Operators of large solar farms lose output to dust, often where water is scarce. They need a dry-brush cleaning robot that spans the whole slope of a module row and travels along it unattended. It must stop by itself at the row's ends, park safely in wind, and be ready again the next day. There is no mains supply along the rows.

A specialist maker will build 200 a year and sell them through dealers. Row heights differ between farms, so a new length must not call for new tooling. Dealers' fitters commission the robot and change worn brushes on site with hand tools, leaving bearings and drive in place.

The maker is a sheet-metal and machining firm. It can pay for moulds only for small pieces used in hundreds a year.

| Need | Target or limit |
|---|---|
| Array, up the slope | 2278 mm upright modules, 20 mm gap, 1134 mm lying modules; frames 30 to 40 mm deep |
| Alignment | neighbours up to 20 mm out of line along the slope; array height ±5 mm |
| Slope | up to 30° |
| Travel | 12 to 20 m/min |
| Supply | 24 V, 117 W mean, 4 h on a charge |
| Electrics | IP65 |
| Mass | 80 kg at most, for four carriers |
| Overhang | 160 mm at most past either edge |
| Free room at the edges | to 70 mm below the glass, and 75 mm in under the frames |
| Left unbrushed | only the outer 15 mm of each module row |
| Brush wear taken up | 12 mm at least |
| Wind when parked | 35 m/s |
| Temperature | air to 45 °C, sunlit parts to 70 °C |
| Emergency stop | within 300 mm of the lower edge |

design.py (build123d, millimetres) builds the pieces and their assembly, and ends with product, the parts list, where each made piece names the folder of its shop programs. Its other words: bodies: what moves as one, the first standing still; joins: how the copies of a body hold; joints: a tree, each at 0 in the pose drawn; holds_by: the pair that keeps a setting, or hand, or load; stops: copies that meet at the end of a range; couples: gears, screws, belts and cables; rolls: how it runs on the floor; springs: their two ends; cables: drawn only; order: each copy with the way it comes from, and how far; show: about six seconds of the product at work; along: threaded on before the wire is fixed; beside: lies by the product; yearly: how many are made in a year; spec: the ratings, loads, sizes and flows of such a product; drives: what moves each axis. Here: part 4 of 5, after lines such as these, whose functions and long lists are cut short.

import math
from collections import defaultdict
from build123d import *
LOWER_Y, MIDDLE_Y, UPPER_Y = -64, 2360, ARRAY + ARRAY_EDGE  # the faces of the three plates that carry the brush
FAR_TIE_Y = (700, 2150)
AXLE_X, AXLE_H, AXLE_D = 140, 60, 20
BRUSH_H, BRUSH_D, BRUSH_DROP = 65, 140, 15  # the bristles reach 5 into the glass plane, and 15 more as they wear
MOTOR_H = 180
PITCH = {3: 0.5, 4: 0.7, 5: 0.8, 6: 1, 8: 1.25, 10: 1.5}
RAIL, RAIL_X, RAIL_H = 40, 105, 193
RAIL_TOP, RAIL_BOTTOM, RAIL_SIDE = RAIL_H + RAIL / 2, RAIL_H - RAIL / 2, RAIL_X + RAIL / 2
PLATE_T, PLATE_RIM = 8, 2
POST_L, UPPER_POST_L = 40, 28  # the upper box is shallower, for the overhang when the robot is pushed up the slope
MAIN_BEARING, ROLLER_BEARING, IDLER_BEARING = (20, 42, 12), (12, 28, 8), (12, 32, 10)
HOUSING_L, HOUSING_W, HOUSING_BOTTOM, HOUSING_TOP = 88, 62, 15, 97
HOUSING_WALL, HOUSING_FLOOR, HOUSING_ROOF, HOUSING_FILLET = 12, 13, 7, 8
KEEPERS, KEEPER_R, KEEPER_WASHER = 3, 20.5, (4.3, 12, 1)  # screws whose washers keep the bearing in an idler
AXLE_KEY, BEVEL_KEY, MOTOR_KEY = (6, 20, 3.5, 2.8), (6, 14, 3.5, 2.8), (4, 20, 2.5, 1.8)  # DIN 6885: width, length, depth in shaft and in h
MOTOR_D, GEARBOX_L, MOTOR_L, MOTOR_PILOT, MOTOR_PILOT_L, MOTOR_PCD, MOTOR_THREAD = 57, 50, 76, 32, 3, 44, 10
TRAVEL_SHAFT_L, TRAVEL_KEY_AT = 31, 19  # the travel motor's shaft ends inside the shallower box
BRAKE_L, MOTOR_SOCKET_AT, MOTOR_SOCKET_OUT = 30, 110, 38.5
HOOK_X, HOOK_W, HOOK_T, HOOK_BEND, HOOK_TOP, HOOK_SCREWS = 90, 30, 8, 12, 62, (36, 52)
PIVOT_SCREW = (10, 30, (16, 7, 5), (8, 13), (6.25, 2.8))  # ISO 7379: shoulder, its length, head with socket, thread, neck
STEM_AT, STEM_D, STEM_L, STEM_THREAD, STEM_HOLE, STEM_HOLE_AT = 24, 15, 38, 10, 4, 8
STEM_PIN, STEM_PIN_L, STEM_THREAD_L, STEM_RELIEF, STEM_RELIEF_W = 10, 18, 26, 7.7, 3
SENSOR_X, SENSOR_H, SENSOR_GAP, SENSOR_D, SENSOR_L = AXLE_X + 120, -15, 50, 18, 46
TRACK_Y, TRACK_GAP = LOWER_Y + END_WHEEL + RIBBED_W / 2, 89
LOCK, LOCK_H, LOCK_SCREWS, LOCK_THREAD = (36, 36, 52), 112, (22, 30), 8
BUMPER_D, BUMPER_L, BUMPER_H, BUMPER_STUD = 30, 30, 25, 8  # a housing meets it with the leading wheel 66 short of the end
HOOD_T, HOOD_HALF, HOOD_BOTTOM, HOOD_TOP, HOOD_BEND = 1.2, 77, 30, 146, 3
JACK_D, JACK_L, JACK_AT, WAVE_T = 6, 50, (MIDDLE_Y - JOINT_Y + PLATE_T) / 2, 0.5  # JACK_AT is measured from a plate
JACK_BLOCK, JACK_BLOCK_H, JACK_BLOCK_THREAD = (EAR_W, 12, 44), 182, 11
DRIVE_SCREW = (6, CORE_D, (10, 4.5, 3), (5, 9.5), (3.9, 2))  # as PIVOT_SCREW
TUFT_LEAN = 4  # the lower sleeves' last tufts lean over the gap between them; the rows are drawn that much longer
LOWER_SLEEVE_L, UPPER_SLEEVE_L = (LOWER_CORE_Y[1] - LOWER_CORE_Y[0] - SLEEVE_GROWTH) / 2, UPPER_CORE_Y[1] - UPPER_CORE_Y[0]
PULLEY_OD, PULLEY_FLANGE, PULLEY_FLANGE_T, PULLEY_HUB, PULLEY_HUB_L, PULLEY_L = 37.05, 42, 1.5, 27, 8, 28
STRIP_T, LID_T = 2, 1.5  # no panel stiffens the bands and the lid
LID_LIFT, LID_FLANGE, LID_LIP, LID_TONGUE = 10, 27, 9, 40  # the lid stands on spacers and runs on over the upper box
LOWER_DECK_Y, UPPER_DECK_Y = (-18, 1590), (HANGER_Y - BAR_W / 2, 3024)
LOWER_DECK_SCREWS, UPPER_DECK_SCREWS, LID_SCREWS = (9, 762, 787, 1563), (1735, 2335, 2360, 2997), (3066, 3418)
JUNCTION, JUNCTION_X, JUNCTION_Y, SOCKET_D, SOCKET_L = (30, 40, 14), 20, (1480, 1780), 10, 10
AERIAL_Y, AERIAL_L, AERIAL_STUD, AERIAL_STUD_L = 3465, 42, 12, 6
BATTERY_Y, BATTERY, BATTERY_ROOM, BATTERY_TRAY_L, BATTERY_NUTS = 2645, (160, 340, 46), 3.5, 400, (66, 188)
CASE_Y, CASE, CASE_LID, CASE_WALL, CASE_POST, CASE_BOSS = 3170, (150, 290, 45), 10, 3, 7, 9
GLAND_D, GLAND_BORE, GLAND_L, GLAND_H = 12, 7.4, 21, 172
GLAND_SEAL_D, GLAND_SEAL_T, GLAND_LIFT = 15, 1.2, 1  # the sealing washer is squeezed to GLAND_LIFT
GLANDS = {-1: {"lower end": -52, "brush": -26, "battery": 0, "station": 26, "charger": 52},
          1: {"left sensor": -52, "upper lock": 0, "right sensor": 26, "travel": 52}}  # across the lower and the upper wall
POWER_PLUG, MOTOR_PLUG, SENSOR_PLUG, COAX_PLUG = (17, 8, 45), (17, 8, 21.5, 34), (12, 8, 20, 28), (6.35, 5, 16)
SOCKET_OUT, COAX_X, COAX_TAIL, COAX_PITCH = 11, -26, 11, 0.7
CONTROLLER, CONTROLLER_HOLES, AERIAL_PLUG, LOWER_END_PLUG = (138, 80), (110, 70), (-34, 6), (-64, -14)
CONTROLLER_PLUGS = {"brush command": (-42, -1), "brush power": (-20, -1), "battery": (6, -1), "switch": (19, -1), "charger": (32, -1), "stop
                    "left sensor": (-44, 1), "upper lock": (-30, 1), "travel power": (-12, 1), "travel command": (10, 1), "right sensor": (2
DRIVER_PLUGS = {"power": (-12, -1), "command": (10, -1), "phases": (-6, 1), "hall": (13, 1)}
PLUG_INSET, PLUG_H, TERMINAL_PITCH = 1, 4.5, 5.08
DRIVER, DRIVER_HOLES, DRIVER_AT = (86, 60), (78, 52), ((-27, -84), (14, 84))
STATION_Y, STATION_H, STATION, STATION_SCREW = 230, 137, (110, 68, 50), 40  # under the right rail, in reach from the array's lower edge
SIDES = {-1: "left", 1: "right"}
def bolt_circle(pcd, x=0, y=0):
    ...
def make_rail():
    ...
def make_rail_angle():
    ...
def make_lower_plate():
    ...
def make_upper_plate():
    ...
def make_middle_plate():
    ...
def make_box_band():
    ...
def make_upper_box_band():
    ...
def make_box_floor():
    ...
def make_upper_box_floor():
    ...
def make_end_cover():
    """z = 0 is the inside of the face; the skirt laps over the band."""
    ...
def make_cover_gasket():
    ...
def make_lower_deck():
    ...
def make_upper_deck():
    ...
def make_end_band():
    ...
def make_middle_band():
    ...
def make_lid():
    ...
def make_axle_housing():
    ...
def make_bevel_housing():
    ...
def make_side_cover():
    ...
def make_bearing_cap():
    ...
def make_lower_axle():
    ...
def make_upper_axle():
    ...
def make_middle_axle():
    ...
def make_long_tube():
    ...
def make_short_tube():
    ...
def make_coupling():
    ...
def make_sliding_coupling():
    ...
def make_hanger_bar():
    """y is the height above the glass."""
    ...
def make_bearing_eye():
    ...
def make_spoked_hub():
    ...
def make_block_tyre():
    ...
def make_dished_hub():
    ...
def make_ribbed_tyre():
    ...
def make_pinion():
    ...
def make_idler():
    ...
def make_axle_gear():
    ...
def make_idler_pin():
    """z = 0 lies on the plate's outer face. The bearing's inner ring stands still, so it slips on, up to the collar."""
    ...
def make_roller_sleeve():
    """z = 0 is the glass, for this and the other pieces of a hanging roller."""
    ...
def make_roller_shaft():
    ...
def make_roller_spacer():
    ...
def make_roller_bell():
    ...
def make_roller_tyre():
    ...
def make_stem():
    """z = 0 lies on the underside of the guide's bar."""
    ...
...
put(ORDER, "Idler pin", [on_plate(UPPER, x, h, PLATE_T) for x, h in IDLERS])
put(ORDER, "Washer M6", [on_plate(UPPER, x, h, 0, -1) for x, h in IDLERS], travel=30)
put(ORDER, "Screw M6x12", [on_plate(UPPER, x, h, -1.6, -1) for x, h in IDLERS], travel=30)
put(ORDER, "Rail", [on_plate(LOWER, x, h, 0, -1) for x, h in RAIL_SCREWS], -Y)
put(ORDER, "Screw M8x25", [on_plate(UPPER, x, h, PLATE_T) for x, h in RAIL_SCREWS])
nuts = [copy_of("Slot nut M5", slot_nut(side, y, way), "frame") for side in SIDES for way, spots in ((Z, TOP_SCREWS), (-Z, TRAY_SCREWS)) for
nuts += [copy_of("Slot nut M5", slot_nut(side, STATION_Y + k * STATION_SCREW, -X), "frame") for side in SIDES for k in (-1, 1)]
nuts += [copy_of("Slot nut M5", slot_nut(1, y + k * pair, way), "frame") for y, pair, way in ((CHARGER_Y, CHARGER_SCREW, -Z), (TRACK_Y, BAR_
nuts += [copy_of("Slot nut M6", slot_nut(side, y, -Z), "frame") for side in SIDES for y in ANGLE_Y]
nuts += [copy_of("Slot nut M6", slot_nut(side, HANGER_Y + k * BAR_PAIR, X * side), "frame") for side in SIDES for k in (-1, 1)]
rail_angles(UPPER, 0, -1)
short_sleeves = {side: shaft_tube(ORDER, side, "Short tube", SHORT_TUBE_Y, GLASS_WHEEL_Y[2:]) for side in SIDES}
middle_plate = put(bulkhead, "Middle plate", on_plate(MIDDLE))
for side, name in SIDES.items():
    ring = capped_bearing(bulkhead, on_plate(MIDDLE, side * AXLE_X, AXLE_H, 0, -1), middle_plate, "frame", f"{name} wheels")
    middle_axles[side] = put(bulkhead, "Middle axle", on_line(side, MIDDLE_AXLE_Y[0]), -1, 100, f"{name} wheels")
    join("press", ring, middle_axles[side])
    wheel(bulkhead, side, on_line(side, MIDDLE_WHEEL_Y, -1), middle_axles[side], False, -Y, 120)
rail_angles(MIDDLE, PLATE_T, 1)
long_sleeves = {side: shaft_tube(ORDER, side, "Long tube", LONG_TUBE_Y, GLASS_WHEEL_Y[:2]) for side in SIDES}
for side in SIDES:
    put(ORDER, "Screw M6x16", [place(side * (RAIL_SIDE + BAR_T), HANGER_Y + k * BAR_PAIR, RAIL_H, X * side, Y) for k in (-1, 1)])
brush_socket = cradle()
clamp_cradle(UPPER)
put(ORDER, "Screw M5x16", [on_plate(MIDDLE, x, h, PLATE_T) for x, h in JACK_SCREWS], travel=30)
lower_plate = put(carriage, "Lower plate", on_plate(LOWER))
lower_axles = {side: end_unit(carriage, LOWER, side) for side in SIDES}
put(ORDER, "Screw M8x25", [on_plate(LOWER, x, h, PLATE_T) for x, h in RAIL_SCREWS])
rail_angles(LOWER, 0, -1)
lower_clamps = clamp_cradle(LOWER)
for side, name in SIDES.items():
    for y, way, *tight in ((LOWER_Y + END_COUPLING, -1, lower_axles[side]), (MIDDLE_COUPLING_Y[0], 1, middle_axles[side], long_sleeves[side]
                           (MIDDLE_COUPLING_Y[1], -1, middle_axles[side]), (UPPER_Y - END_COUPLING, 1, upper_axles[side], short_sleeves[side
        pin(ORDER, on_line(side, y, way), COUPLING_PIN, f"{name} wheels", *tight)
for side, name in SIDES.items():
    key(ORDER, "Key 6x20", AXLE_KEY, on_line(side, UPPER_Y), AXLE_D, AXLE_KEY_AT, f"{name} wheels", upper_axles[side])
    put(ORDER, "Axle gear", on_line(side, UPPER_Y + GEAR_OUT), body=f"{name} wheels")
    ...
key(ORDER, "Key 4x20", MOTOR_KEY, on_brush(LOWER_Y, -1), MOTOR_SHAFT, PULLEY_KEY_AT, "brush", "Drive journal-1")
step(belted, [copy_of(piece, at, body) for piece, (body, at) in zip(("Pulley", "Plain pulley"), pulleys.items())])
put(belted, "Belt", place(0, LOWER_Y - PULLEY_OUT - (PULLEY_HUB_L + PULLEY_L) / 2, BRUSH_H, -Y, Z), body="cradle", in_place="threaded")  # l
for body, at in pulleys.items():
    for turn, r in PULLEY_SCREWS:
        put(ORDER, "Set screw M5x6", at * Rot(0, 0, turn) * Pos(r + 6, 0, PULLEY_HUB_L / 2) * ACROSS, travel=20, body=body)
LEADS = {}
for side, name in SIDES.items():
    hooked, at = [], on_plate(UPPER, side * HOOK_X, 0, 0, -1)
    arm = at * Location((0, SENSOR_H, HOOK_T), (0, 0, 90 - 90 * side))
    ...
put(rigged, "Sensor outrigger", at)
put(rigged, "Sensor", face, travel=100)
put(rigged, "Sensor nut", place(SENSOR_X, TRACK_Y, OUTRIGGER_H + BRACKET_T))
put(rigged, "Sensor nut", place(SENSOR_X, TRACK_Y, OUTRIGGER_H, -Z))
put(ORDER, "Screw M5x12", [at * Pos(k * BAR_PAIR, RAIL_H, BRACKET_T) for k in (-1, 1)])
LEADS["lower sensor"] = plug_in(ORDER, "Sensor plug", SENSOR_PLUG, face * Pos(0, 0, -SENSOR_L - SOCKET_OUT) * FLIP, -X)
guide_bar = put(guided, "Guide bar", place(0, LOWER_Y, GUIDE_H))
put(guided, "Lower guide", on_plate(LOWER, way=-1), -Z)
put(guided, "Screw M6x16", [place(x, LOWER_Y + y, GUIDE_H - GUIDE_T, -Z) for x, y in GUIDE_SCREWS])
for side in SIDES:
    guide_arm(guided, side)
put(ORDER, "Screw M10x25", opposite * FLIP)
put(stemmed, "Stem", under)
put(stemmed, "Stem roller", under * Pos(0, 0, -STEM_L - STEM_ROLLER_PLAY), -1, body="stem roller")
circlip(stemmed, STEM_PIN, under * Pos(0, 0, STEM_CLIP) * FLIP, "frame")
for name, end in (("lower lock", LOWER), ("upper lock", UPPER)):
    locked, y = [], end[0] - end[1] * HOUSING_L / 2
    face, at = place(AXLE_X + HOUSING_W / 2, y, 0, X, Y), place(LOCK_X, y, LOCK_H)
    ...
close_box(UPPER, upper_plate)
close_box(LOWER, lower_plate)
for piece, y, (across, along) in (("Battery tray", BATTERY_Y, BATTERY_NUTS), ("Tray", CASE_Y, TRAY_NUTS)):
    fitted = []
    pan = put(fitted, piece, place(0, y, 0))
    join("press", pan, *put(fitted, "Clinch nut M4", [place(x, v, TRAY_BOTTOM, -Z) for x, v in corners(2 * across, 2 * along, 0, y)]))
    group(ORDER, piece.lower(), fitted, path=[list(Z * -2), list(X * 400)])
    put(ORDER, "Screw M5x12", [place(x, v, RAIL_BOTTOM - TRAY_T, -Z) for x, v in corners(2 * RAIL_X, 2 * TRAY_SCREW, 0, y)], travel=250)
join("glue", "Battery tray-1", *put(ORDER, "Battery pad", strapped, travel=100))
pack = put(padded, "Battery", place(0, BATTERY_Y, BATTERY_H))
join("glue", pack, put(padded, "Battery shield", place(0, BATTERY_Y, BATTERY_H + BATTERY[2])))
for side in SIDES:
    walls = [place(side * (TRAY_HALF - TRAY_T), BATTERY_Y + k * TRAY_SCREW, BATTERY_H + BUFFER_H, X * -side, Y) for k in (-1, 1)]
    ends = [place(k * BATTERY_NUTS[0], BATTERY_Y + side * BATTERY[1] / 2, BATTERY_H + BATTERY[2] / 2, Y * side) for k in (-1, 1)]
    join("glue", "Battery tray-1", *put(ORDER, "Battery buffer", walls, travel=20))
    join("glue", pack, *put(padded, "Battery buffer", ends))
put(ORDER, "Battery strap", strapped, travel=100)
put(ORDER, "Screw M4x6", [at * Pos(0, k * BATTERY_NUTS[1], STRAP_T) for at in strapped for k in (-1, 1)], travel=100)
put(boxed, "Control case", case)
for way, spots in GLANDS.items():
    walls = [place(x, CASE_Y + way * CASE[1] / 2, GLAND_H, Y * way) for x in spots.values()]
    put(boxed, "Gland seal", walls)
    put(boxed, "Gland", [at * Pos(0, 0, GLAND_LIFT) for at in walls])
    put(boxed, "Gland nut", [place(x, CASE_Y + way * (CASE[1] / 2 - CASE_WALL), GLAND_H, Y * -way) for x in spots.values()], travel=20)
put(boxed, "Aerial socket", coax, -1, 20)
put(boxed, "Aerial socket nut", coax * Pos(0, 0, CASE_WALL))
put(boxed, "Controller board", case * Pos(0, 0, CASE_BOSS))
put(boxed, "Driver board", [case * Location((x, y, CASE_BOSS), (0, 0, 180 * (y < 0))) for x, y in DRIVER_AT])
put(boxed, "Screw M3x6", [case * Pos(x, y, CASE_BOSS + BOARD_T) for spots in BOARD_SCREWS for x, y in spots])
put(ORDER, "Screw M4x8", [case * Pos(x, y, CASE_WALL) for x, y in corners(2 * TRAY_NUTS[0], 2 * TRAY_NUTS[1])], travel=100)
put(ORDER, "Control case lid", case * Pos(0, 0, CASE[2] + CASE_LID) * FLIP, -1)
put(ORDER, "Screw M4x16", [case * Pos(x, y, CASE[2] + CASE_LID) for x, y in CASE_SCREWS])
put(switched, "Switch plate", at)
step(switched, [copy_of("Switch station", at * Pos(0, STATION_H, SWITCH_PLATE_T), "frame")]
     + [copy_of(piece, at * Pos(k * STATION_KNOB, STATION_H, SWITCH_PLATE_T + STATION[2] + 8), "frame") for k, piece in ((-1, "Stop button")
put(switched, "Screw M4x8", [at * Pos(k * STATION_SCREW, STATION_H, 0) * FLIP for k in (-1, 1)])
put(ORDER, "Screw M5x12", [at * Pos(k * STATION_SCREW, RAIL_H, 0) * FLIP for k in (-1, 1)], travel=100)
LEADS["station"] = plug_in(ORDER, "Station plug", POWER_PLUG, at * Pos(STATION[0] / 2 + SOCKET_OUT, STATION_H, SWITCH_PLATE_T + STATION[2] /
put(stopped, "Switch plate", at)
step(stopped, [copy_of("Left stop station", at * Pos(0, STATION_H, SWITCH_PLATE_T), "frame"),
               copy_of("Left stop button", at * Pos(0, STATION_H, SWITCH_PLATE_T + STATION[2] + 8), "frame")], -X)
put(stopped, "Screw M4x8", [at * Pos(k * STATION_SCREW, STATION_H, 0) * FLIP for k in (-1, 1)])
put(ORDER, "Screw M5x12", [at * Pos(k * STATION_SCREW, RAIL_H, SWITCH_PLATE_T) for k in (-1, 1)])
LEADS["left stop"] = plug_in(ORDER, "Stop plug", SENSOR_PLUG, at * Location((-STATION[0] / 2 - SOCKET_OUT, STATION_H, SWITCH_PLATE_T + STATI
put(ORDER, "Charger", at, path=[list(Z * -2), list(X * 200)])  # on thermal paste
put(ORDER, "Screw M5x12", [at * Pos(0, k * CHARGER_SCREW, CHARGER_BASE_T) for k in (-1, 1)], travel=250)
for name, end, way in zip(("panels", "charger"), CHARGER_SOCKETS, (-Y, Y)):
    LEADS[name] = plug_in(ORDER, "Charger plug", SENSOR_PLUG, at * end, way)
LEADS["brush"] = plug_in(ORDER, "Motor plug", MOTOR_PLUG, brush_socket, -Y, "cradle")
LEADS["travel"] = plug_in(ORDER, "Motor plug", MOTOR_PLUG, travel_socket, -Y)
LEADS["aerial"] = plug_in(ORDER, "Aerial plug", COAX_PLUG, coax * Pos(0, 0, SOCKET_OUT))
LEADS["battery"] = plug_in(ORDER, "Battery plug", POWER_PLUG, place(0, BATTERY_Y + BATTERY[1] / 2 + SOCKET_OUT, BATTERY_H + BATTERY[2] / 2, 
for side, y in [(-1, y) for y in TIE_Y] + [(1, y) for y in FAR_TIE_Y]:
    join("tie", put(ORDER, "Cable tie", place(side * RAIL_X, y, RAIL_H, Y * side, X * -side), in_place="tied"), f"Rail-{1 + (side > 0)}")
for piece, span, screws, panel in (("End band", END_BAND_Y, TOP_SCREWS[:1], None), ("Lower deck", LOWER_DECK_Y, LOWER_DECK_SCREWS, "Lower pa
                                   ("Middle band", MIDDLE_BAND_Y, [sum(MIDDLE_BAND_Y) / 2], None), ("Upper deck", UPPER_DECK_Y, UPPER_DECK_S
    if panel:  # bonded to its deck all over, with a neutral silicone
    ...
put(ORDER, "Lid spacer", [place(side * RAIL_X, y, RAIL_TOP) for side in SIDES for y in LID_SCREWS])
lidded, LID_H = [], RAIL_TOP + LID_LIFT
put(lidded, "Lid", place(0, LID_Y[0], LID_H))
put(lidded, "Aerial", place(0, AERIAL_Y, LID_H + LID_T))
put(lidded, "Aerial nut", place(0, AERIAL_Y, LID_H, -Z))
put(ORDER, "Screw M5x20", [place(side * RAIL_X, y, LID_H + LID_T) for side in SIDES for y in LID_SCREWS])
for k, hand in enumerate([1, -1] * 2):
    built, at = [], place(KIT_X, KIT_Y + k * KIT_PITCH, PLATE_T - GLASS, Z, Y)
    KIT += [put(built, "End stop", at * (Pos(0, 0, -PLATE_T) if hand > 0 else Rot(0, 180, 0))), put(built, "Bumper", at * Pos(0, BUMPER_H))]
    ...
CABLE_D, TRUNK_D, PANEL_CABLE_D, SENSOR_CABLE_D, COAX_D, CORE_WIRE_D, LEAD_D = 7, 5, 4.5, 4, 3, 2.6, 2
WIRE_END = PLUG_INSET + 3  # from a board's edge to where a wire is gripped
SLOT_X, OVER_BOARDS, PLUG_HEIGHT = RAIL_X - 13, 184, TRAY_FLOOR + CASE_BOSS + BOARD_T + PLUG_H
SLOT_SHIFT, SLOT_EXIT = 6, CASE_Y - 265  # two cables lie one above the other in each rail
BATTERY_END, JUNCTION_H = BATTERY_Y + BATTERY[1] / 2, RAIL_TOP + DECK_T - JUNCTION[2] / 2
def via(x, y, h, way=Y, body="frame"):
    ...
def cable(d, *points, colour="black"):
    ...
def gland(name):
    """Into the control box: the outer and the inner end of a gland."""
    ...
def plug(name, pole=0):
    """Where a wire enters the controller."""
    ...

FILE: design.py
def driver_plug(at, name, pole=0):
    """Where a wire that runs toward the controller enters or leaves a driver; the brush's driver is turned round."""
    (x, edge), turn = DRIVER_PLUGS[name], math.copysign(1, at[1])
    return via(at[0] + turn * x + pole * TERMINAL_PITCH, CASE_Y + at[1] + turn * edge * (DRIVER[1] / 2 - WIRE_END), PLUG_HEIGHT, Y * -turn)


def strand(end, aside, up=0):
    """One core, where it leaves its cable's jacket."""
    return [end[0], list(Vector(end[1]) + Vector(aside, 0, up)), end[2]]


def in_slot(y, up=0, side=1):
    return via(side * SLOT_X, y, RAIL_H + up)


def into_slot(y, side=1):
    return [via(side * 66, y - 60, RAIL_H, (side * 0.7, 1, 0)), in_slot(y, 0, side)]


def out_of_slot(y, side=1):
    return [in_slot(y, 0, side), via(side * 72, y + 40, RAIL_H, (-side * 0.7, 1, 0))]


POLES = {-0.5: "black", 0.5: "red"}
loop_x, loop_y, _ = LEADS["brush"][1]  # a loop beside the brush motor lets the cradle down
cable(CABLE_D, LEADS["brush"], via(loop_x + 1, loop_y - 10, MOTOR_H, (0.1, -1, 0), "cradle"), via(-70, loop_y - 33, RAIL_H - 3, (-1, 0, 0.4)), in_slot(loop_y - 9, 0, -1),
      in_slot(loop_y + 60, -SLOT_SHIFT, -1), in_slot(BATTERY_END - 80, -SLOT_SHIFT, -1), *out_of_slot(BATTERY_END - 5, -1), *gland("brush"))
cable(CABLE_D, LEADS["travel"], *gland("travel"))
cable(LEAD_D, strand(gland("travel")[1], -1, 1.5), via(48, CASE_Y + 84, OVER_BOARDS - 6, -Y), plug("brake"), colour="orange")
for name, at in zip(("brush", "travel"), DRIVER_AT):
    turn = math.copysign(1, at[1])
    for pole, colour in zip((-1, 0, 1), ("yellow", "green", "blue")):
        cable(LEAD_D, strand(gland(name)[1], 2 * turn * pole, -1), driver_plug(at, "phases", turn * pole), colour=colour)
    cable(LEAD_D, strand(gland(name)[1], turn, 1.5), driver_plug(at, "hall"), colour="grey")
    for pole, colour in POLES.items():
        cable(CORE_WIRE_D, driver_plug(at, "power", turn * pole), plug(f"{name} power", turn * pole), colour=colour)
    cable(CORE_WIRE_D, driver_plug(at, "command"), plug(f"{name} command"), colour="grey")
stripped = {"battery": via(CONTROLLER_PLUGS["battery"][0], CASE_Y - 72, OVER_BOARDS - 2), "station": via(GLANDS[-1]["station"] - 2, CASE_Y - 72, GLAND_H),
            "charger": via(CONTROLLER_PLUGS["charger"][0] + 4, CASE_Y - 66, PLUG_HEIGHT)}
cable(CABLE_D, LEADS["battery"], *gland("battery"), stripped["battery"])
station_end = LEADS["station"][1][1]
boot = via(56, station_end + 140, 185, (0, 1, 0.25))  # the left stop button's lead joins the station's cable under a moulded boot
cable(CABLE_D, LEADS["station"], via(82, station_end + 70, 160, (-0.6, 1, 0.4)), strand(boot, 2))
cable(SENSOR_CABLE_D, LEADS["left stop"], via(-70, STATION_Y + 120, HOOD_TOP + 16, (0.75, 0.6, 0.3)), strand(boot, -3.5))
cable(CABLE_D, boot,
      *into_slot(station_end + 250), in_slot(station_end + 330, -SLOT_SHIFT), in_slot(BATTERY_END - 80, -SLOT_SHIFT), *out_of_slot(BATTERY_END - 5), *gland("station"), stripped["station"])
cable(LEAD_D, strand(stripped["station"], 1, 1.5), via(27, CASE_Y - 57, GLAND_H + 4, (0.6, 1, 0.1)), via(38, CASE_Y - 49, GLAND_H + 3, (1, 0.7, -0.3)), plug("stop"), colour="yellow")
for pole, colour in POLES.items():
    cable(CORE_WIRE_D, strand(stripped["battery"], 3 * pole), plug("battery", pole), colour=colour)
    cable(CORE_WIRE_D, strand(stripped["station"], 3 * pole, -1.2), plug("switch", pole), colour="red")
    cable(LEAD_D, strand(stripped["charger"], 2 * pole), plug("charger", pole), colour=colour)
sockets = [[via(JUNCTION_X, y + way * (JUNCTION[1] / 2 + SOCKET_L), JUNCTION_H) for way in (-1, 1)] for y in JUNCTION_Y]
cable(PANEL_CABLE_D, sockets[0][1], via(-40, sum(JUNCTION_Y) / 2, RAIL_H), sockets[1][0])  # slack, to lift a deck and unplug it
string_end = [*LEADS["panels"][:2], list(Y)]  # the charger's plug is moulded onto the string's plus and minus leads
cable(PANEL_CABLE_D, sockets[1][1], strand(string_end, -PANEL_CABLE_D / 2))
cable(PANEL_CABLE_D, [*sockets[0][0][:2], list(-Y)], via(56, JUNCTION_Y[0] - 70, RAIL_H, X), in_slot(JUNCTION_Y[0] - 30), in_slot(JUNCTION_Y[0] + 50, SLOT_SHIFT),
      in_slot(JUNCTION_Y[1] - 80, SLOT_SHIFT), *out_of_slot(JUNCTION_Y[1]), strand(string_end, PANEL_CABLE_D / 2))
cable(PANEL_CABLE_D, LEADS["charger"], via(56, FAR_TIE_Y[1] - 50, 184, (0, 1, 0.3)), *into_slot(FAR_TIE_Y[1] + 70), in_slot(FAR_TIE_Y[1] + 150, SLOT_SHIFT), in_slot(BATTERY_END + 25, SLOT_SHIFT),
      *out_of_slot(SLOT_EXIT), *gland("charger"), stripped["charger"])
branch = via(0, STATION_Y, RAIL_H - 8, (-0.7, 1, 0))  # the lower lock's and the lower sensor's leads join under a moulded boot
cable(SENSOR_CABLE_D, LEADS["lower lock"], via(84, 70, HOOD_TOP + 12, (-0.7, 1, 0.3)), strand(branch, 0, -2))
cable(SENSOR_CABLE_D, LEADS["lower sensor"], via(RAIL_SIDE, TRACK_Y + 40, HOOD_TOP + 14, (-1, 0.7, 0)), via(60, 150, 178, (-0.8, 1, 0.3)), strand(branch, 0, 2))
cable(TRUNK_D, branch, *into_slot(STATION_Y + 150, -1), in_slot(STATION_Y + 230, SLOT_SHIFT, -1), in_slot(BATTERY_END + 25, SLOT_SHIFT, -1), *out_of_slot(SLOT_EXIT, -1),
      *gland("lower end"), via(-58, CASE_Y - 95, OVER_BOARDS + 6), via(LOWER_END_PLUG[0], CASE_Y + LOWER_END_PLUG[1] - 24, OVER_BOARDS + 10),
      via(LOWER_END_PLUG[0], CASE_Y + LOWER_END_PLUG[1], PLUG_HEIGHT + 2, -Z))
cable(SENSOR_CABLE_D, LEADS["upper lock"], via(84, UPPER_Y - 104, 160, (-0.7, -0.6, 0.7)), via(66, CASE_Y + 206, 194, (-0.5, -1, 0.3)), via(22, CASE_Y + 186, 186, (-1, -0.15, -0.6)),
      *gland("upper lock"), via(-10, CASE_Y + 96, OVER_BOARDS, (-0.4, -1, 0)), plug("upper lock"))
for side, name in SIDES.items():  # under the end box, over the sensor's arm, up between hood and housing
    rise = [via(side * 140, UPPER_Y + 28, -4, (-side, -0.3, 0.3)), via(side * 118, UPPER_Y, 4, -Y), via(side * 104, UPPER_Y - 24, 7, (-side, -0.7, 0.4)),
            via(side * HOOK_X, UPPER_Y - 36, 36, (0, -0.2, 1)), via(side * 88, UPPER_Y - 70, HOOD_TOP - 16, (0, -0.5, 1)), via(side * 72, UPPER_Y - 115, HOOD_TOP + 6, (-side * 0.5, -1, 0.1))]
    under_travel = [via(52, CASE_Y + 204, HOOD_TOP + 6, (-0.8, -1, 0.15))] * (side > 0)  # and under the brake's release
    inside = via(GLANDS[1][f"{name} sensor"], CASE_Y + 84, OVER_BOARDS, -Y)
    cable(SENSOR_CABLE_D, LEADS[f"{name} sensor"], *rise, *under_travel, *gland(f"{name} sensor"), inside, plug(f"{name} sensor"))
cable(COAX_D, LEADS["aerial"], via(-42, CASE_Y + 196, 186, (-0.4, 1, 0.5)), via(-44, AERIAL_Y - 40, 203), via(-12, AERIAL_Y, RAIL_TOP - 3.5, X),
      via(0, AERIAL_Y, LID_H + LID_T - AERIAL_STUD_L, Z))
cable(LEAD_D, via(COAX_X, CASE_Y + CASE[1] / 2 - CASE_WALL - COAX_TAIL, GLAND_H, -Y), via(-30, CASE_Y + 100, 188, -Y), via(-32, CASE_Y + 45, 188, -Y),
      via(AERIAL_PLUG[0], CASE_Y + AERIAL_PLUG[1], PLUG_HEIGHT, (0, -1, -0.5)))


def copies(piece, shape):
    return [at * shape for at in PLACES[piece]]


if __name__ == "__main__":
    assembly = Compound(children=[
        *copies("Rail", make_rail()),  # Rail
        *copies("Rail angle", make_rail_angle()),  # Rail angle
        *copies("Lower plate", make_lower_plate()),  # Lower plate
        *copies("Middle plate", make_middle_plate()),  # Middle plate
        *copies("Upper plate", make_upper_plate()),  # Upper plate
        *copies("Box band", make_box_band()),  # Box band
        *copies("Box floor", make_box_floor()),  # Box floor
        *copies("Upper box band", make_upper_box_band()),  # Upper box band
        *copies("Upper box floor", make_upper_box_floor()),  # Upper box floor
        *copies("End cover", make_end_cover()),  # End cover
        *copies("Cover gasket", make_cover_gasket()),  # Cover gasket
        *copies("End band", make_end_band()),  # End band
        *copies("Lower deck", make_lower_deck()),  # Lower deck
        *copies("Middle band", make_middle_band()),  # Middle band
        *copies("Upper deck", make_upper_deck()),  # Upper deck
        *copies("Lid", make_lid()),  # Lid
        *copies("Axle housing", make_axle_housing()),  # Axle housing
        *copies("Bevel housing", make_bevel_housing()),  # Bevel housing
        *copies("Side cover", make_side_cover()),  # Side cover
        *copies("Bearing cap", make_bearing_cap()),  # Bearing cap
        *copies("Lower axle", make_lower_axle()),  # Lower axle
        *copies("Middle axle", make_middle_axle()),  # Middle axle
        *copies("Upper axle", make_upper_axle()),  # Upper axle
        *copies("Long tube", make_long_tube()),  # Long tube
        *copies("Short tube", make_short_tube()),  # Short tube
        *copies("Coupling", make_coupling()),  # Coupling
        *copies("Sliding coupling", make_sliding_coupling()),  # Sliding coupling
        *copies("Hanger bar", make_hanger_bar()),  # Hanger bar
        *copies("Bearing eye", make_bearing_eye()),  # Bearing eye
        *copies("Spoked hub", make_spoked_hub()),  # Spoked hub
        *copies("Block tyre", make_block_tyre()),  # Block tyre
        *copies("Dished hub", make_dished_hub()),  # Dished hub
        *copies("Ribbed tyre", make_ribbed_tyre()),  # Ribbed tyre
        *copies("Pinion", make_pinion()),  # Pinion
        *copies("Idler", make_idler()),  # Idler
        *copies("Axle gear", make_axle_gear()),  # Axle gear
        *copies("Idler pin", make_idler_pin()),  # Idler pin
        *copies("Roller sleeve", make_roller_sleeve()),  # Roller sleeve
        *copies("Roller shaft", make_roller_shaft()),  # Roller shaft
        *copies("Roller spacer", make_roller_spacer()),  # Roller spacer
        *copies("Roller bell", make_roller_bell()),  # Roller bell
        *copies("Roller tyre", make_roller_tyre()),  # Roller tyre
        *copies("Stem", make_stem()),  # Stem
        *copies("Stem roller", make_stem_roller()),  # Stem roller
        *copies("Hook", make_hook()),  # Hook
        *copies("Sensor bracket", make_sensor_bracket()),  # Sensor bracket
        *copies("Sensor outrigger", make_sensor_outrigger()),  # Sensor outrigger
        *copies("Guide bar", make_guide_bar()),  # Guide bar
        *copies("Lower guide", make_lower_guide()),  # Lower guide
        *copies("Guide arm", make_guide_arm()),  # Guide arm
        *copies("Guide bush", make_guide_bush()),  # Guide bush
        *copies("Left guide spring", make_left_guide_spring()),  # Left guide spring
        *copies("Right guide spring", make_right_guide_spring()),  # Right guide spring
        *copies("Guide sleeve", make_guide_sleeve()),  # Guide sleeve
        *copies("Guide roller", make_guide_roller()),  # Guide roller
        *copies("Lock plate", make_lock_plate()),  # Lock plate
        *copies("End stop", make_end_stop()),  # End stop
        *copies("Lock keeper", make_lock_keeper()),  # Lock keeper
        *copies("Bearing barrel", make_bearing_barrel()),  # Bearing barrel
        *copies("Lower slider", make_lower_slider()),  # Lower slider
        *copies("Middle slider", make_middle_slider()),  # Middle slider
        *copies("Upper slider", make_upper_slider()),  # Upper slider
        *copies("Jack lug", make_jack_lug()),  # Jack lug
        *copies("Jack block", make_jack_block()),  # Jack block
        *copies("Lower hood", make_lower_hood()),  # Lower hood
        *copies("Upper hood", make_upper_hood()),  # Upper hood
        *copies("Lower core", make_lower_core()),  # Lower core
        *copies("Upper core", make_upper_core()),  # Upper core
        *copies("Brush plug", make_brush_plug()),  # Brush plug
        *copies("Drive plug", make_drive_plug()),  # Drive plug
        *copies("Fork plug", make_fork_plug()),  # Fork plug
        *copies("Drive journal", make_drive_journal()),  # Drive journal
        *copies("Middle journal", make_middle_journal()),  # Middle journal
        *copies("End journal", make_end_journal()),  # End journal
        *copies("Tray", make_tray()),  # Tray
        *copies("Battery tray", make_battery_tray()),  # Battery tray
        *copies("Battery strap", make_battery_strap()),  # Battery strap
        *copies("Battery pad", make_battery_pad()),  # Battery pad
        *copies("Battery buffer", make_battery_buffer()),  # Battery buffer
        *copies("Battery shield", make_battery_shield()),  # Battery shield
        *copies("Switch plate", make_switch_plate()),  # Switch plate
        *copies("Controller board", make_controller_board()),  # Controller board
        *copies("Driver board", make_driver_board()),  # Driver board
        *copies("Screw M3x6", make_button_screw(3, 6)),  # Screw M3x6
        *copies("Screw M4x6", make_button_screw(4, 6)),  # Screw M4x6
        *copies("Screw M4x8", make_button_screw(4, 8)),  # Screw M4x8
        *copies("Screw M4x12", make_button_screw(4, 12)),  # Screw M4x12
        *copies("Screw M4x16", make_button_screw(4, 16)),  # Screw M4x16
        *copies("Screw M5x8", make_button_screw(5, 8)),  # Screw M5x8
        *copies("Screw M5x12", make_button_screw(5, 12)),  # Screw M5x12
        *copies("Screw M5x16", make_button_screw(5, 16)),  # Screw M5x16
        *copies("Screw M5x20", make_button_screw(5, 20)),  # Screw M5x20
        *copies("Screw M5x25", make_button_screw(5, 25)),  # Screw M5x25
        *copies("Screw M5x45", make_button_screw(5, 45)),  # Screw M5x45
        *copies("Screw M6x12", make_button_screw(6, 12)),  # Screw M6x12
        *copies("Screw M6x16", make_button_screw(6, 16)),  # Screw M6x16
        *copies("Screw M6x25", make_button_screw(6, 25)),  # Screw M6x25
        *copies("Screw M8x25", make_button_screw(8, 25)),  # Screw M8x25
        *copies("Screw M10x25", make_button_screw(10, 25)),  # Screw M10x25
        *copies("Cover screw", make_button_screw(4, 8)),  # Cover screw
        *copies("Jack screw", make_jack_screw()),  # Jack screw
        *copies("Shoulder screw", make_shoulder_screw(PIVOT_SCREW)),  # Shoulder screw
        *copies("Drive screw", make_shoulder_screw(DRIVE_SCREW)),  # Drive screw
        *copies("Set screw M4x5", make_set_screw(4, 5)),  # Set screw M4x5
        *copies("Set screw M5x6", make_set_screw(5, 6)),  # Set screw M5x6
        *copies("Washer M4", make_washer(*KEEPER_WASHER)),  # Washer M4
        *copies("Washer M5", make_washer(5.3, 10, 1)),  # Washer M5
        *copies("Washer M6", make_washer(6.4, 18, 1.6)),  # Washer M6
        *copies("Wave washer M6", make_washer(6.4, 12, WAVE_T)),  # Wave washer M6
        *copies("Lock nut M5", make_lock_nut(5, 8, 4.7, 6.2)),  # Lock nut M5
        *copies("Lock nut M6", make_lock_nut(6, 10, 5.2, 7)),  # Lock nut M6
        *copies("Clinch nut M4", make_clinch_nut()),  # Clinch nut M4
        *copies("Slot nut M5", make_slot_nut(5)),  # Slot nut M5
        *copies("Slot nut M6", make_slot_nut(6)),  # Slot nut M6
        *copies("Lid spacer", make_washer(5.3, 10, LID_LIFT)),  # Lid spacer
        *copies("Post", make_post()),  # Post
        *copies("Upper post", make_post(UPPER_POST_L)),  # Upper post
        *copies("Spring pin 3x20", make_spring_pin(3, 20)),  # Spring pin 3x20
        *copies("Spring pin 5x28", make_spring_pin(5, 28)),  # Spring pin 5x28
        *copies("Spring pin 5x50", make_spring_pin(5, 50)),  # Spring pin 5x50
        *copies("Key 4x20", make_key(MOTOR_KEY)),  # Key 4x20
        *copies("Key 6x14", make_key(BEVEL_KEY)),  # Key 6x14
        *copies("Key 6x20", make_key(AXLE_KEY)),  # Key 6x20
        *copies("Circlip 10", make_circlip(10)),  # Circlip 10
        *copies("Circlip 12", make_circlip(12)),  # Circlip 12
        *copies("Circlip 20", make_circlip(20)),  # Circlip 20

        *copies("Bearing 6004 outer ring", make_outer_ring(MAIN_BEARING)),  # Bearing 6004 outer ring
        *copies("Bearing 6004 inner ring", make_inner_ring(MAIN_BEARING)),  # Bearing 6004 inner ring
        *copies("Bearing 6001 outer ring", make_outer_ring(ROLLER_BEARING)),  # Bearing 6001 outer ring
        *copies("Bearing 6001 inner ring", make_inner_ring(ROLLER_BEARING)),  # Bearing 6001 inner ring
        *copies("Bearing 6201 outer ring", make_outer_ring(IDLER_BEARING)),  # Bearing 6201 outer ring
        *copies("Bearing 6201 inner ring", make_inner_ring(IDLER_BEARING)),  # Bearing 6201 inner ring
        *copies("Lip seal", make_lip_seal()),  # Lip seal
        *copies("Travel gearbox", make_gearbox()),  # Travel gearbox
        *copies("Travel motor", make_motor()),  # Travel motor
        *copies("Travel brake", make_brake()),  # Travel brake
        *copies("Brake release", make_brake_release()),  # Brake release
        *copies("Travel motor shaft", make_motor_shaft(TRAVEL_SHAFT_L, TRAVEL_KEY_AT)),  # Travel motor shaft
        *copies("Brush gearbox", make_gearbox()),  # Brush gearbox
        *copies("Brush motor", make_motor()),  # Brush motor
        *copies("Brush motor shaft", make_motor_shaft()),  # Brush motor shaft
        *copies("Crown gear", make_crown_gear()),  # Crown gear
        *copies("Bevel pinion", make_bevel_pinion()),  # Bevel pinion
        *copies("Pulley", make_pulley(PULLEY_FLANGE)),  # Pulley
        *copies("Plain pulley", make_pulley()),  # Plain pulley
        *copies("Belt", make_belt()),  # Belt
        *copies("Lower tuft core", make_tuft_core(LOWER_SLEEVE_L)),  # Lower tuft core
        *copies("Lower bristles", make_bristles(LOWER_SLEEVE_L + TUFT_LEAN)),  # Lower bristles
        *copies("Upper tuft core", make_tuft_core(UPPER_SLEEVE_L)),  # Upper tuft core
        *copies("Upper bristles", make_bristles(UPPER_SLEEVE_L)),  # Upper bristles
        *copies("Lower panel", make_panel(LOWER_DECK_Y, LOWER_DECK_SCREWS, JUNCTION_Y[0])),  # Lower panel
        *copies("Upper panel", make_panel(UPPER_DECK_Y, UPPER_DECK_SCREWS, JUNCTION_Y[1])),  # Upper panel
        *copies("Cable tie", make_cable_tie()),  # Cable tie
        *copies("Aerial", make_aerial()),  # Aerial
        *copies("Aerial nut", make_nut(AERIAL_STUD, 15, 4)),  # Aerial nut
        *copies("Aerial plug", make_plug(*COAX_PLUG)),  # Aerial plug
        *copies("Aerial socket", make_coax_socket()),  # Aerial socket
        *copies("Aerial socket nut", make_nut(COAX_PLUG[0], 8, 2)),  # Aerial socket nut
        *copies("Sensor", make_sensor()),  # Sensor
        *copies("Sensor nut", make_nut(SENSOR_D, 24, 4)),  # Sensor nut
        *copies("Lock", make_lock()),  # Lock
        *copies("Lock bolt", make_lock_bolt()),  # Lock bolt
        *copies("Bumper", make_bumper()),  # Bumper
        *copies("Battery", make_battery()),  # Battery
        *copies("Control case", make_case()),  # Control case
        *copies("Control case lid", make_case_lid()),  # Control case lid
        *copies("Gland", make_gland()),  # Gland
        *copies("Gland seal", make_washer(GLAND_D, GLAND_SEAL_D, GLAND_SEAL_T)),  # Gland seal
        *copies("Gland nut", make_nut(GLAND_D, 17, 4)),  # Gland nut
        *copies("Charger", make_charger()),  # Charger
        *copies("Switch station", make_station()),  # Switch station
        *copies("Stop button", make_stop_button()),  # Stop button
        *copies("Main switch", make_switch_knob()),  # Main switch
        *copies("Motor plug", make_plug(*MOTOR_PLUG)),  # Motor plug
        *copies("Sensor plug", make_plug(*SENSOR_PLUG)),  # Sensor plug
        *copies("Lock plug", make_plug(*SENSOR_PLUG)),  # Lock plug
        *copies("Charger plug", make_plug(*SENSOR_PLUG)),  # Charger plug
        *copies("Battery plug", make_plug(*POWER_PLUG)),  # Battery plug
        *copies("Station plug", make_plug(*POWER_PLUG)),  # Station plug
        *copies("Left stop station", make_station([0], SENSOR_PLUG, -1)),  # Left stop station
        *copies("Left stop button", make_stop_button()),  # Left stop button
        *copies("Stop plug", make_plug(*SENSOR_PLUG)),  # Stop plug
    ])


def made(folder, material, finish, **words):
    return {"folder": folder, "material": material, "finish": finish, **words}


def bought(name, material, finish, grams, **words):
    return {"bought": name, "material": material, "finish": finish, "grams": grams, **words}


def stainless(name, **words):
    return {"bought": name, "material": "stainless steel 304", "finish": "stainless steel", **words}


def thread(d, x, y, start, end, male=False, pitch=None):
    return {"male": male, "d": d, "pitch": pitch or PITCH[d], "from": [x, y, start], "to": [x, y, end]}


def ring(size, pitch=1):
    return thread(size[0], 0, 0, 0, size[1], False, pitch)


def socket(size, end, way):
    return {"male": True, "d": size[0], "pitch": 1, "from": Vector(end), "to": Vector(end) - way * (size[1] + 1)}


def shoulder_thread(size):
    (d, length), (_, neck) = size[3:]
    return thread(d, 0, 0, -neck, -length, male=True)


def hinge(name, on, at, axis, **words):
    return {"name": name, "type": "hinge", "on": on, "moves": name, "at": spot(*at), "axis": list(axis), **words}


TRAVEL_UNIT = "brushless planetary gear motor 57 mm, 24 V 120 W, 25:1, 120 rpm, 7.6 N m, shaft 12 x 31, Hall sensors, spring-applied brake 0.5 N m 7 W with latching hand release, keyed socket, IP65"
BRUSH_UNIT = "brushless planetary gear motor 57 mm, 24 V 120 W, 15:1, 200 rpm, 4.9 N m, Hall sensors, keyed socket, IP65"
LOWER_BRUSH = f"roller brush sleeve {BRUSH_D} x {LOWER_SLEEVE_L:g}, bore 40, spiral rows of 0.2 mm nylon bristles, flared at one end"
UPPER_BRUSH = f"roller brush sleeve {BRUSH_D} x {UPPER_SLEEVE_L:g}, bore 40, spiral rows of 0.2 mm nylon bristles"
LOCK_UNIT = "solenoid latch bolt 24 V 8 W, spring-extended, bolt 14, stroke 10, 2 kN across, with position switch, pull knob and M12 socket, IP65"
CASE_UNIT = "flanged enclosure 290 x 150 x 55, polycarbonate, IP65, with lid gasket and brass inserts"
STATION_UNIT = "control station IP65 with emergency stop button 2 NC, main switch 25 A and keyed socket"
LEFT_STOP_UNIT = "control station IP65 with emergency stop button 2 NC and M12 socket"
CASE_THREADS = [thread(3, x, y, CASE_BOSS, CASE_BOSS - 6) for spots in BOARD_SCREWS for x, y in spots] + [thread(4, x, y, CASE[2], CASE[2] - 10) for x, y in CASE_SCREWS]
PULLEY_THREADS = [{"male": False, "d": 5, "pitch": PITCH[5], "from": Vector(PULLEY_HUB / 2, 0, PULLEY_HUB_L / 2).rotate(Axis.Z, turn),
                   "to": Vector(r, 0, PULLEY_HUB_L / 2).rotate(Axis.Z, turn)} for turn, r in PULLEY_SCREWS]
MOTOR_SOCKET = socket(MOTOR_PLUG, (-MOTOR_SOCKET_OUT, 0, -MOTOR_SOCKET_AT), -X)
LOCK_THREADS = [{"male": False, "d": 4, "pitch": PITCH[4], "from": [LOCK[0] / 2, y, h - LOCK_H], "to": [LOCK[0] / 2 - LOCK_THREAD, y, h - LOCK_H]} for y, h in LOCK_BODY_SCREWS]
JACK_THREAD = {"male": False, "d": JACK_D, "pitch": PITCH[JACK_D], "from": [0, -JACK_BLOCK[1] / 2, JACK_AT], "to": [0, JACK_BLOCK[1] / 2, JACK_AT]}
STEM_SOCKET = {"male": False, "d": STEM_THREAD, "pitch": PITCH[STEM_THREAD], "from": [0, HOUSING_BOTTOM - AXLE_H, STEM_AT], "to": [0, HOUSING_BOTTOM - AXLE_H + HOUSING_FLOOR, STEM_AT]}

product = {
    "name": "Solar panel cleaning robot",
    "yearly": 200,
    "pieces": {
        "Rail": made("rail", "aluminium 6063-T6", "aluminium"),
        "Rail angle": made("rail_angle", "aluminium 6063-T6", "aluminium"),
        "Lower plate": made("lower_plate", "aluminium 6061-T6", "aluminium"),
        "Middle plate": made("middle_plate", "aluminium 6061-T6", "aluminium"),
        "Upper plate": made("upper_plate", "aluminium 6061-T6", "aluminium"),
        "Box band": made("box_band", "stainless steel 304", "stainless steel"),
        "Box floor": made("box_floor", "stainless steel 304", "stainless steel"),
        "Upper box band": made("upper_box_band", "stainless steel 304", "stainless steel"),
        "Upper box floor": made("upper_box_floor", "stainless steel 304", "stainless steel"),
        "End cover": made("end_cover", "stainless steel 304", "stainless steel"),
        "Cover gasket": made("cover_gasket", "foam", "black foam"),
        "End band": made("end_band", "aluminium 5052-H32", "white paint"),
        "Lower deck": made("lower_deck", "aluminium 5052-H32", "white paint"),
        "Middle band": made("middle_band", "aluminium 5052-H32", "white paint"),
        "Upper deck": made("upper_deck", "aluminium 5052-H32", "white paint"),
        "Lid": made("lid", "aluminium 5052-H32", "white paint"),
        "Axle housing": made("axle_housing", "aluminium 6063-T6", "aluminium", threads=[STEM_SOCKET]),
        "Bevel housing": made("bevel_housing", "aluminium 6063-T6", "aluminium"),
        "Side cover": made("side_cover", "stainless steel 304", "stainless steel"),
        "Bearing cap": made("bearing_cap", "aluminium 6061-T6", "aluminium"),
        "Lower axle": made("lower_axle", "stainless steel 303", "stainless steel"),
        "Middle axle": made("middle_axle", "stainless steel 303", "stainless steel"),
        "Upper axle": made("upper_axle", "stainless steel 303", "stainless steel"),
        "Long tube": made("long_tube", "stainless steel 304", "stainless steel"),
        "Short tube": made("short_tube", "stainless steel 304", "stainless steel"),
        "Coupling": made("coupling", "stainless steel 303", "stainless steel"),
        "Sliding coupling": made("sliding_coupling", "stainless steel 303", "stainless steel"),
        "Hanger bar": made("hanger_bar", "aluminium 6061-T6", "aluminium"),
        "Bearing eye": made("bearing_eye", "aluminium 6061-T6", "aluminium"),
        "Spoked hub": made("spoked_hub", "PA6-GF30", "#cfc8b8 plastic"),
        "Block tyre": made("block_tyre", "rubber EPDM", "black rubber"),
        "Dished hub": made("dished_hub", "PA6-GF30", "#3a3632 plastic"),
        "Ribbed tyre": made("ribbed_tyre", "rubber EPDM", "#5c6066 rubber"),
        "Pinion": made("pinion", "steel C45", "blackened steel"),
        "Idler": made("idler", "steel C45", "blackened steel"),
        "Axle gear": made("axle_gear", "steel C45", "blackened steel"),
        "Idler pin": made("idler_pin", "stainless steel 303", "stainless steel"),
        "Roller sleeve": made("roller_sleeve", "aluminium 6061-T6", "aluminium"),
        "Roller shaft": made("roller_shaft", "stainless steel 303", "stainless steel"),
        "Roller spacer": made("roller_spacer", "stainless steel 303", "stainless steel"),
        "Roller bell": made("roller_bell", "aluminium 6061-T6", "aluminium"),
        "Roller tyre": made("roller_tyre", "rubber EPDM", "black rubber"),
        "Stem": made("stem", "stainless steel 303", "stainless steel", threads=[thread(STEM_THREAD, 0, 0, STEM_RELIEF_W, STEM_THREAD_L, male=True)]),
        "Stem roller": made("stem_roller", "acetal (POM)", "black plastic"),
        "Hook": made("hook", "stainless steel 304", "stainless steel"),
        "Sensor bracket": made("sensor_bracket", "stainless steel 304", "stainless steel"),
        "Sensor outrigger": made("sensor_outrigger", "aluminium 5052-H32", "aluminium"),
        "Guide bar": made("guide_bar", "aluminium 6061-T6", "aluminium"),
        "Lower guide": made("lower_guide", "stainless steel 304", "stainless steel"),
        "Guide arm": made("guide_arm", "stainless steel 304", "stainless steel"),
        "Guide bush": made("guide_bush", "phosphor bronze", "bronze"),
        "Left guide spring": made("left_guide_spring", "stainless spring steel 301", "stainless steel"),
        "Right guide spring": made("right_guide_spring", "stainless spring steel 301", "stainless steel"),
        "Guide sleeve": made("guide_sleeve", "stainless steel 303", "stainless steel"),
        "Guide roller": made("guide_roller", "acetal (POM)", "black plastic"),
        "Lock plate": made("lock_plate", "aluminium 6061-T6", "aluminium"),
        "End stop": made("end_stop", "aluminium 6061-T6", "aluminium"),
        "Lock keeper": made("lock_keeper", "stainless steel 304", "stainless steel"),
        "Bearing barrel": made("bearing_barrel", "aluminium 6061-T6", "aluminium"),
        "Lower slider": made("lower_slider", "aluminium 6061-T6", "aluminium"),
        "Middle slider": made("middle_slider", "aluminium 6061-T6", "aluminium"),
        "Upper slider": made("upper_slider", "aluminium 6061-T6", "aluminium"),
        "Jack lug": made("jack_lug", "aluminium 6063-T6", "aluminium"),
        "Jack block": made("jack_block", "aluminium 6061-T6", "aluminium", threads=[JACK_THREAD]),
        "Lower hood": made("lower_hood", "aluminium 5052-H32", "aluminium"),
        "Upper hood": made("upper_hood", "aluminium 5052-H32", "aluminium"),
        "Lower core": made("lower_core", "aluminium 6063-T6", "aluminium"),
        "Upper core": made("upper_core", "aluminium 6063-T6", "aluminium"),
        "Brush plug": made("brush_plug", "aluminium 6061-T6", "aluminium"),
        "Drive plug": made("drive_plug", "acetal (POM)", "black plastic"),
        "Fork plug": made("fork_plug", "aluminium 6061-T6", "aluminium"),
        "Drive journal": made("drive_journal", "stainless steel 303", "stainless steel"),
        "Middle journal": made("middle_journal", "stainless steel 303", "stainless steel"),
        "End journal": made("end_journal", "stainless steel 303", "stainless steel"),
        "Tray": made("tray", "aluminium 5052-H32", "aluminium"),
        "Battery tray": made("battery_tray", "aluminium 5052-H32", "aluminium"),
        "Battery strap": made("battery_strap", "stainless steel 304", "stainless steel"),
        "Battery pad": made("battery_pad", "foam", "black foam"),
        "Battery buffer": made("battery_buffer", "foam", "black foam"),
        "Battery shield": made("battery_shield", "foam", "white foam"),
        "Switch plate": made("switch_plate", "aluminium 5052-H32", "aluminium"),
        "Controller board": made("controller_board", "FR4", "green plastic"),
        "Driver board": made("driver_board", "FR4", "green plastic"),
        "Screw M3x6": stainless("ISO7380 M3x6"),
        "Screw M4x6": stainless("ISO7380 M4x6"),
        "Screw M4x8": stainless("ISO7380 M4x8"),
        "Screw M4x12": stainless("ISO7380 M4x12"),
        "Screw M4x16": stainless("ISO7380 M4x16"),
        "Screw M5x8": stainless("ISO7380 M5x8"),
        "Screw M5x12": stainless("ISO7380 M5x12"),
        "Screw M5x16": stainless("ISO7380 M5x16"),
        "Screw M5x20": stainless("ISO7380 M5x20"),
        "Screw M5x25": stainless("ISO7380 M5x25"),
        "Screw M5x45": stainless("ISO7380 M5x45"),
        "Screw M6x12": stainless("ISO7380 M6x12"),
        "Screw M6x16": stainless("ISO7380 M6x16"),
        "Screw M6x25": stainless("ISO7380 M6x25"),
        "Screw M8x25": stainless("ISO7380 M8x25"),
        "Screw M10x25": stainless("ISO7380 M10x25"),
        "Cover screw": {**stainless("ISO7380 M4x8"), "finish": "blackened steel"},
        "Jack screw": stainless("ISO4017 M6x50"),
        "Shoulder screw": stainless("shoulder screw 10 x 30, M8, ISO 7379, A2", grams=33, threads=[shoulder_thread(PIVOT_SCREW)]),
        "Drive screw": stainless("shoulder screw 6 x 40, M5, ISO 7379, A2", grams=13, threads=[shoulder_thread(DRIVE_SCREW)]),
        "Set screw M4x5": stainless("ISO4026 M4x5"),
        "Set screw M5x6": stainless("ISO4026 M5x6"),
        "Washer M4": stainless("large washer ISO 7093 M4 x 12", grams=0.8),
        "Washer M5": stainless("ISO7089 M5"),
        "Washer M6": stainless("large washer ISO 7093 M6 x 18", grams=3),
        "Wave washer M6": {**stainless("DIN137 M6"), "material": "stainless spring steel 301"},
        "Lock nut M5": stainless("ISO7040 M5"),
        "Lock nut M6": stainless("ISO7040 M6"),
        "Clinch nut M4": stainless("CLINCH M4"),
        "Slot nut M5": stainless("T-slot nut for profile, slot 8, M5, roll-in with spring leaf", grams=12, threads=[thread(5, 0, 0, SLOT_NUT_RIB, -SLOT_NUT_T)]),
        "Slot nut M6": stainless("T-slot nut for profile, slot 8, M6, roll-in with spring leaf", grams=12, threads=[thread(6, 0, 0, SLOT_NUT_RIB, -SLOT_NUT_T)]),
        "Lid spacer": bought("round distance sleeve 10 x 5.3 x 10", "aluminium 6061", "aluminium", 1.5),
        "Post": stainless("male-female hexagon standoff M4 x 40 + 8", grams=13, threads=[thread(4, 0, 0, 0, -PLATE_T, male=True), thread(4, 0, 0, POST_L, POST_L - 8)]),
        "Upper post": stainless("male-female hexagon standoff M4 x 28 + 8", grams=9, threads=[thread(4, 0, 0, 0, -PLATE_T, male=True), thread(4, 0, 0, UPPER_POST_L, UPPER_POST_L - 8)]),
        "Spring pin 3x20": bought("slotted spring pin ISO 8752 3 x 20", "stainless spring steel 301", "stainless steel", 0.7),
        "Spring pin 5x28": bought("slotted spring pin ISO 8752 5 x 28", "stainless spring steel 301", "stainless steel", 2.6),
        "Spring pin 5x50": bought("slotted spring pin ISO 8752 5 x 50", "stainless spring steel 301", "stainless steel", 4.6),
        "Key 4x20": bought("parallel key DIN6885 A 4 x 4 x 20", "steel C45", "steel", 2.4),
        "Key 6x14": bought("parallel key DIN6885 A 6 x 6 x 14", "steel C45", "steel", 3.6),
        "Key 6x20": bought("parallel key DIN6885 A 6 x 6 x 20", "steel C45", "steel", 5.3),
        "Circlip 10": bought("shaft circlip DIN 471 10 x 1", "stainless spring steel 301", "stainless steel", 0.3, flexible=True),
        "Circlip 12": bought("shaft circlip DIN 471 12 x 1", "stainless spring steel 301", "stainless steel", 0.5, flexible=True),
        "Circlip 20": bought("shaft circlip DIN 471 20 x 1.2", "stainless spring steel 301", "stainless steel", 1.3, flexible=True),
        "Bearing 6004 outer ring": {"bought": "BEARING 6004"},  # all three sizes are ordered 2RS, C3
        "Bearing 6004 inner ring": {"bought": "BEARING 6004"},
        "Bearing 6001 outer ring": {"bought": "BEARING 6001"},
        "Bearing 6001 inner ring": {"bought": "BEARING 6001"},
        "Bearing 6201 outer ring": {"bought": "BEARING 6201"},
        "Bearing 6201 inner ring": {"bought": "BEARING 6201"},
        "Lip seal": bought("rotary shaft seal 20 x 35 x 7, type AS, nbr", "rubber NBR", "black rubber", 10),
        "Travel gearbox": bought(TRAVEL_UNIT, "steel", "steel", 750, threads=[thread(5, x, y, 0, -MOTOR_THREAD) for x, y in bolt_circle(MOTOR_PCD)]),
        "Travel motor": bought(TRAVEL_UNIT, "aluminium", "black paint", 900, threads=[MOTOR_SOCKET]),
        "Travel brake": bought(TRAVEL_UNIT, "steel", "black paint", 250),
        "Brake release": bought(TRAVEL_UNIT, "stainless steel 304", "red paint", 55),
        "Travel motor shaft": bought(TRAVEL_UNIT, "steel C45", "steel", 37),
        "Brush gearbox": bought(BRUSH_UNIT, "steel", "steel", 750, threads=[thread(5, x, y, 0, -MOTOR_THREAD) for x, y in bolt_circle(MOTOR_PCD)]),
        "Brush motor": bought(BRUSH_UNIT, "aluminium", "black paint", 900, threads=[MOTOR_SOCKET]),
        "Brush motor shaft": bought(BRUSH_UNIT, "steel C45", "steel", 45),
        "Crown gear": bought("straight bevel gear, module 1.5, 36 teeth, hardened, bore 20 with keyway", "steel C45", "blackened steel", 120),
        "Bevel pinion": bought("straight bevel gear, module 1.5, 18 teeth, hardened, bore 10", "steel C45", "blackened steel", 50),
        "Pulley": bought("timing pulley HTD 5M, 24 teeth, 15 mm belt, bore 12, keyway", "aluminium 6061", "aluminium", 59, threads=PULLEY_THREADS),
        "Plain pulley": bought("timing pulley HTD 5M, 24 teeth, 15 mm belt, bore 12, keyway, no flanges", "aluminium 6061", "aluminium", 54, threads=PULLEY_THREADS),
        "Belt": bought("timing belt HTD 5M, high-power grade, 15 wide, endless, 350 long, 70 teeth", "rubber", "black rubber", 18, flexible=True),
        "Lower tuft core": bought(LOWER_BRUSH, "PP", "white plastic", 725),
        "Lower bristles": bought(LOWER_BRUSH, "nylon bristles", "#159a9c plastic", 525),
        "Upper tuft core": bought(UPPER_BRUSH, "PP", "white plastic", 735),
        "Upper bristles": bought(UPPER_BRUSH, "nylon bristles", "#159a9c plastic", 530),
        "Lower panel": bought("solar panel laminate 20 V 65 W, 1608 x 248, glass-fibre back, junction box with IP67 sockets", "PET", "#3f6db0 plastic", 1150),
        "Upper panel": bought("solar panel laminate 17 V 55 W, 1354 x 248, glass-fibre back, junction box with IP67 sockets", "PET", "#3f6db0 plastic", 965),
        "Cable tie": bought("cable tie 4.8 x 200, nylon, UV-stabilised", "pa66", "white plastic", 1.4, flexible=True),
        "Aerial": bought("stub antenna 2.4 GHz, IP67, M12 stud, with lead", "ASA", "black plastic", 25, threads=[thread(AERIAL_STUD, 0, 0, 0, -AERIAL_STUD_L, True, 1)]),
        "Aerial nut": stainless("panel nut M12 x 1", grams=3, threads=[thread(AERIAL_STUD, 0, 0, 0, 4, False, 1)]),
        "Aerial plug": bought("coaxial cable plug RP-SMA, IP67", "brass", "chrome", 4, threads=[ring(COAX_PLUG, COAX_PITCH)]),
        "Aerial socket": bought("coaxial bulkhead socket RP-SMA, IP67, with O-ring and U.FL lead", "brass", "chrome", 5, threads=[thread(COAX_PLUG[0], 0, 0, 0, SOCKET_OUT, True, COAX_PITCH)]),
        "Aerial socket nut": bought("panel nut 1/4-36", "brass", "chrome", 0.5, threads=[thread(COAX_PLUG[0], 0, 0, 0, 2, False, COAX_PITCH)]),
        "Sensor": bought("ultrasonic proximity sensor M18, short body 46, range 20 to 120 mm, NPN, 10 to 30 V, M12 socket, IP67", "brass", "chrome", 52,
                         threads=[thread(SENSOR_D, 0, 0, -8, -SENSOR_L, True, 1), socket(SENSOR_PLUG, (0, 0, -SENSOR_L - SOCKET_OUT), -Z)]),
        "Sensor nut": stainless("panel nut M18 x 1", grams=7, threads=[thread(SENSOR_D, 0, 0, 0, 4, False, 1)]),
        "Lock": bought(LOCK_UNIT, "steel", "black paint", 250, threads=[*LOCK_THREADS, socket(SENSOR_PLUG, LOCK_SOCKET_AT.position, -X)]),
        "Lock bolt": bought(LOCK_UNIT, "stainless steel 420", "stainless steel", 50),
        "Bumper": bought("rubber buffer 30 x 30, 55 Shore A, with M8 stud", "rubber CR", "black rubber", 38, threads=[thread(BUMPER_STUD, 0, 0, 0, -PLATE_T, male=True)]),
        "Battery": bought("LiFePO4 battery pack 25.6 V 20 Ah, IP65, with protection board (BMS), thermistor, 30 A fuse and keyed socket", "ABS", "#2b5fa8 plastic", 4200,
                          threads=[socket(POWER_PLUG, (0, BATTERY[1] / 2 + SOCKET_OUT, BATTERY[2] / 2), Y)]),
        "Control case": bought(CASE_UNIT, "PC", "light grey plastic", 330, threads=CASE_THREADS),
        "Control case lid": bought(CASE_UNIT, "PC", "light grey plastic", 170),
        "Gland": bought("polyamide compression gland, M12 x 1.5 entry, clamps 3 to 7 mm, IP68", "pa6", "black plastic", 4, threads=[thread(GLAND_D, 0, 0, 0, -8, True, 1.5)]),
        "Gland seal": bought("flat sealing washer for M12 gland, 12 x 15 x 1.2, EPDM", "rubber EPDM", "black rubber", 0.1),
        "Gland nut": bought("gland locknut M12 x 1.5", "pa6", "black plastic", 1, threads=[thread(GLAND_D, 0, 0, 0, 4, False, 1.5)]),
        "Charger": bought("MPPT solar charge module, potted in an aluminium case with cooling base, 60 V in, 29.2 V 5 A out, two M12 sockets, IP67", "aluminium", "black paint", 200,
                          threads=[socket(SENSOR_PLUG, at.position, -X) for at in CHARGER_SOCKETS]),
        "Switch station": bought(STATION_UNIT, "PC", "yellow plastic", 220,
                                 threads=[*[thread(4, k * STATION_SCREW, 0, 0, 8) for k in (-1, 1)], socket(POWER_PLUG, (STATION[0] / 2 + SOCKET_OUT, 0, STATION[2] / 2), X)]),
        "Stop button": bought(STATION_UNIT, "pa6", "red plastic", 12),
        "Main switch": bought(STATION_UNIT, "pa6", "black plastic", 6),
        "Motor plug": bought("keyed hybrid cable plug M17, angled, 3 poles of 14 A and 7 of 3 A, IP67", "zinc", "chrome", 45, threads=[ring(MOTOR_PLUG)]),
        "Sensor plug": bought("keyed cable coupler M12 A, angled, 3 poles, IP67", "pa66", "black plastic", 15, threads=[ring(SENSOR_PLUG)]),
        "Lock plug": bought("keyed cable coupler M12 B, angled, 4 poles, IP67", "pa66", "black plastic", 15, threads=[ring(SENSOR_PLUG)]),
        "Charger plug": bought("keyed cable coupler M12 T, angled, 2 poles of 12 A, IP67", "pa66", "black plastic", 18, threads=[ring(SENSOR_PLUG)]),
        "Battery plug": bought("keyed cable plug M17, 2 poles of 25 A, IP67", "pa66", "black plastic", 22, threads=[ring(POWER_PLUG)]),
        "Station plug": bought("keyed hybrid cable plug M17, 2 poles of 25 A and 4 of 3 A, IP67", "pa66", "black plastic", 24, threads=[ring(POWER_PLUG)]),
        "Left stop station": bought(LEFT_STOP_UNIT, "PC", "yellow plastic", 200,
                                    threads=[*[thread(4, k * STATION_SCREW, 0, 0, 8) for k in (-1, 1)], socket(SENSOR_PLUG, (-STATION[0] / 2 - SOCKET_OUT, 0, STATION[2] / 2), -X)]),
        "Left stop button": bought(LEFT_STOP_UNIT, "pa6", "red plastic", 12),
        "Stop plug": bought("keyed cable coupler M12 D, angled, 4 poles, IP67", "pa66", "black plastic", 15, threads=[ring(SENSOR_PLUG)]),
    },
    "bodies": BODIES,
    "joins": JOINS,
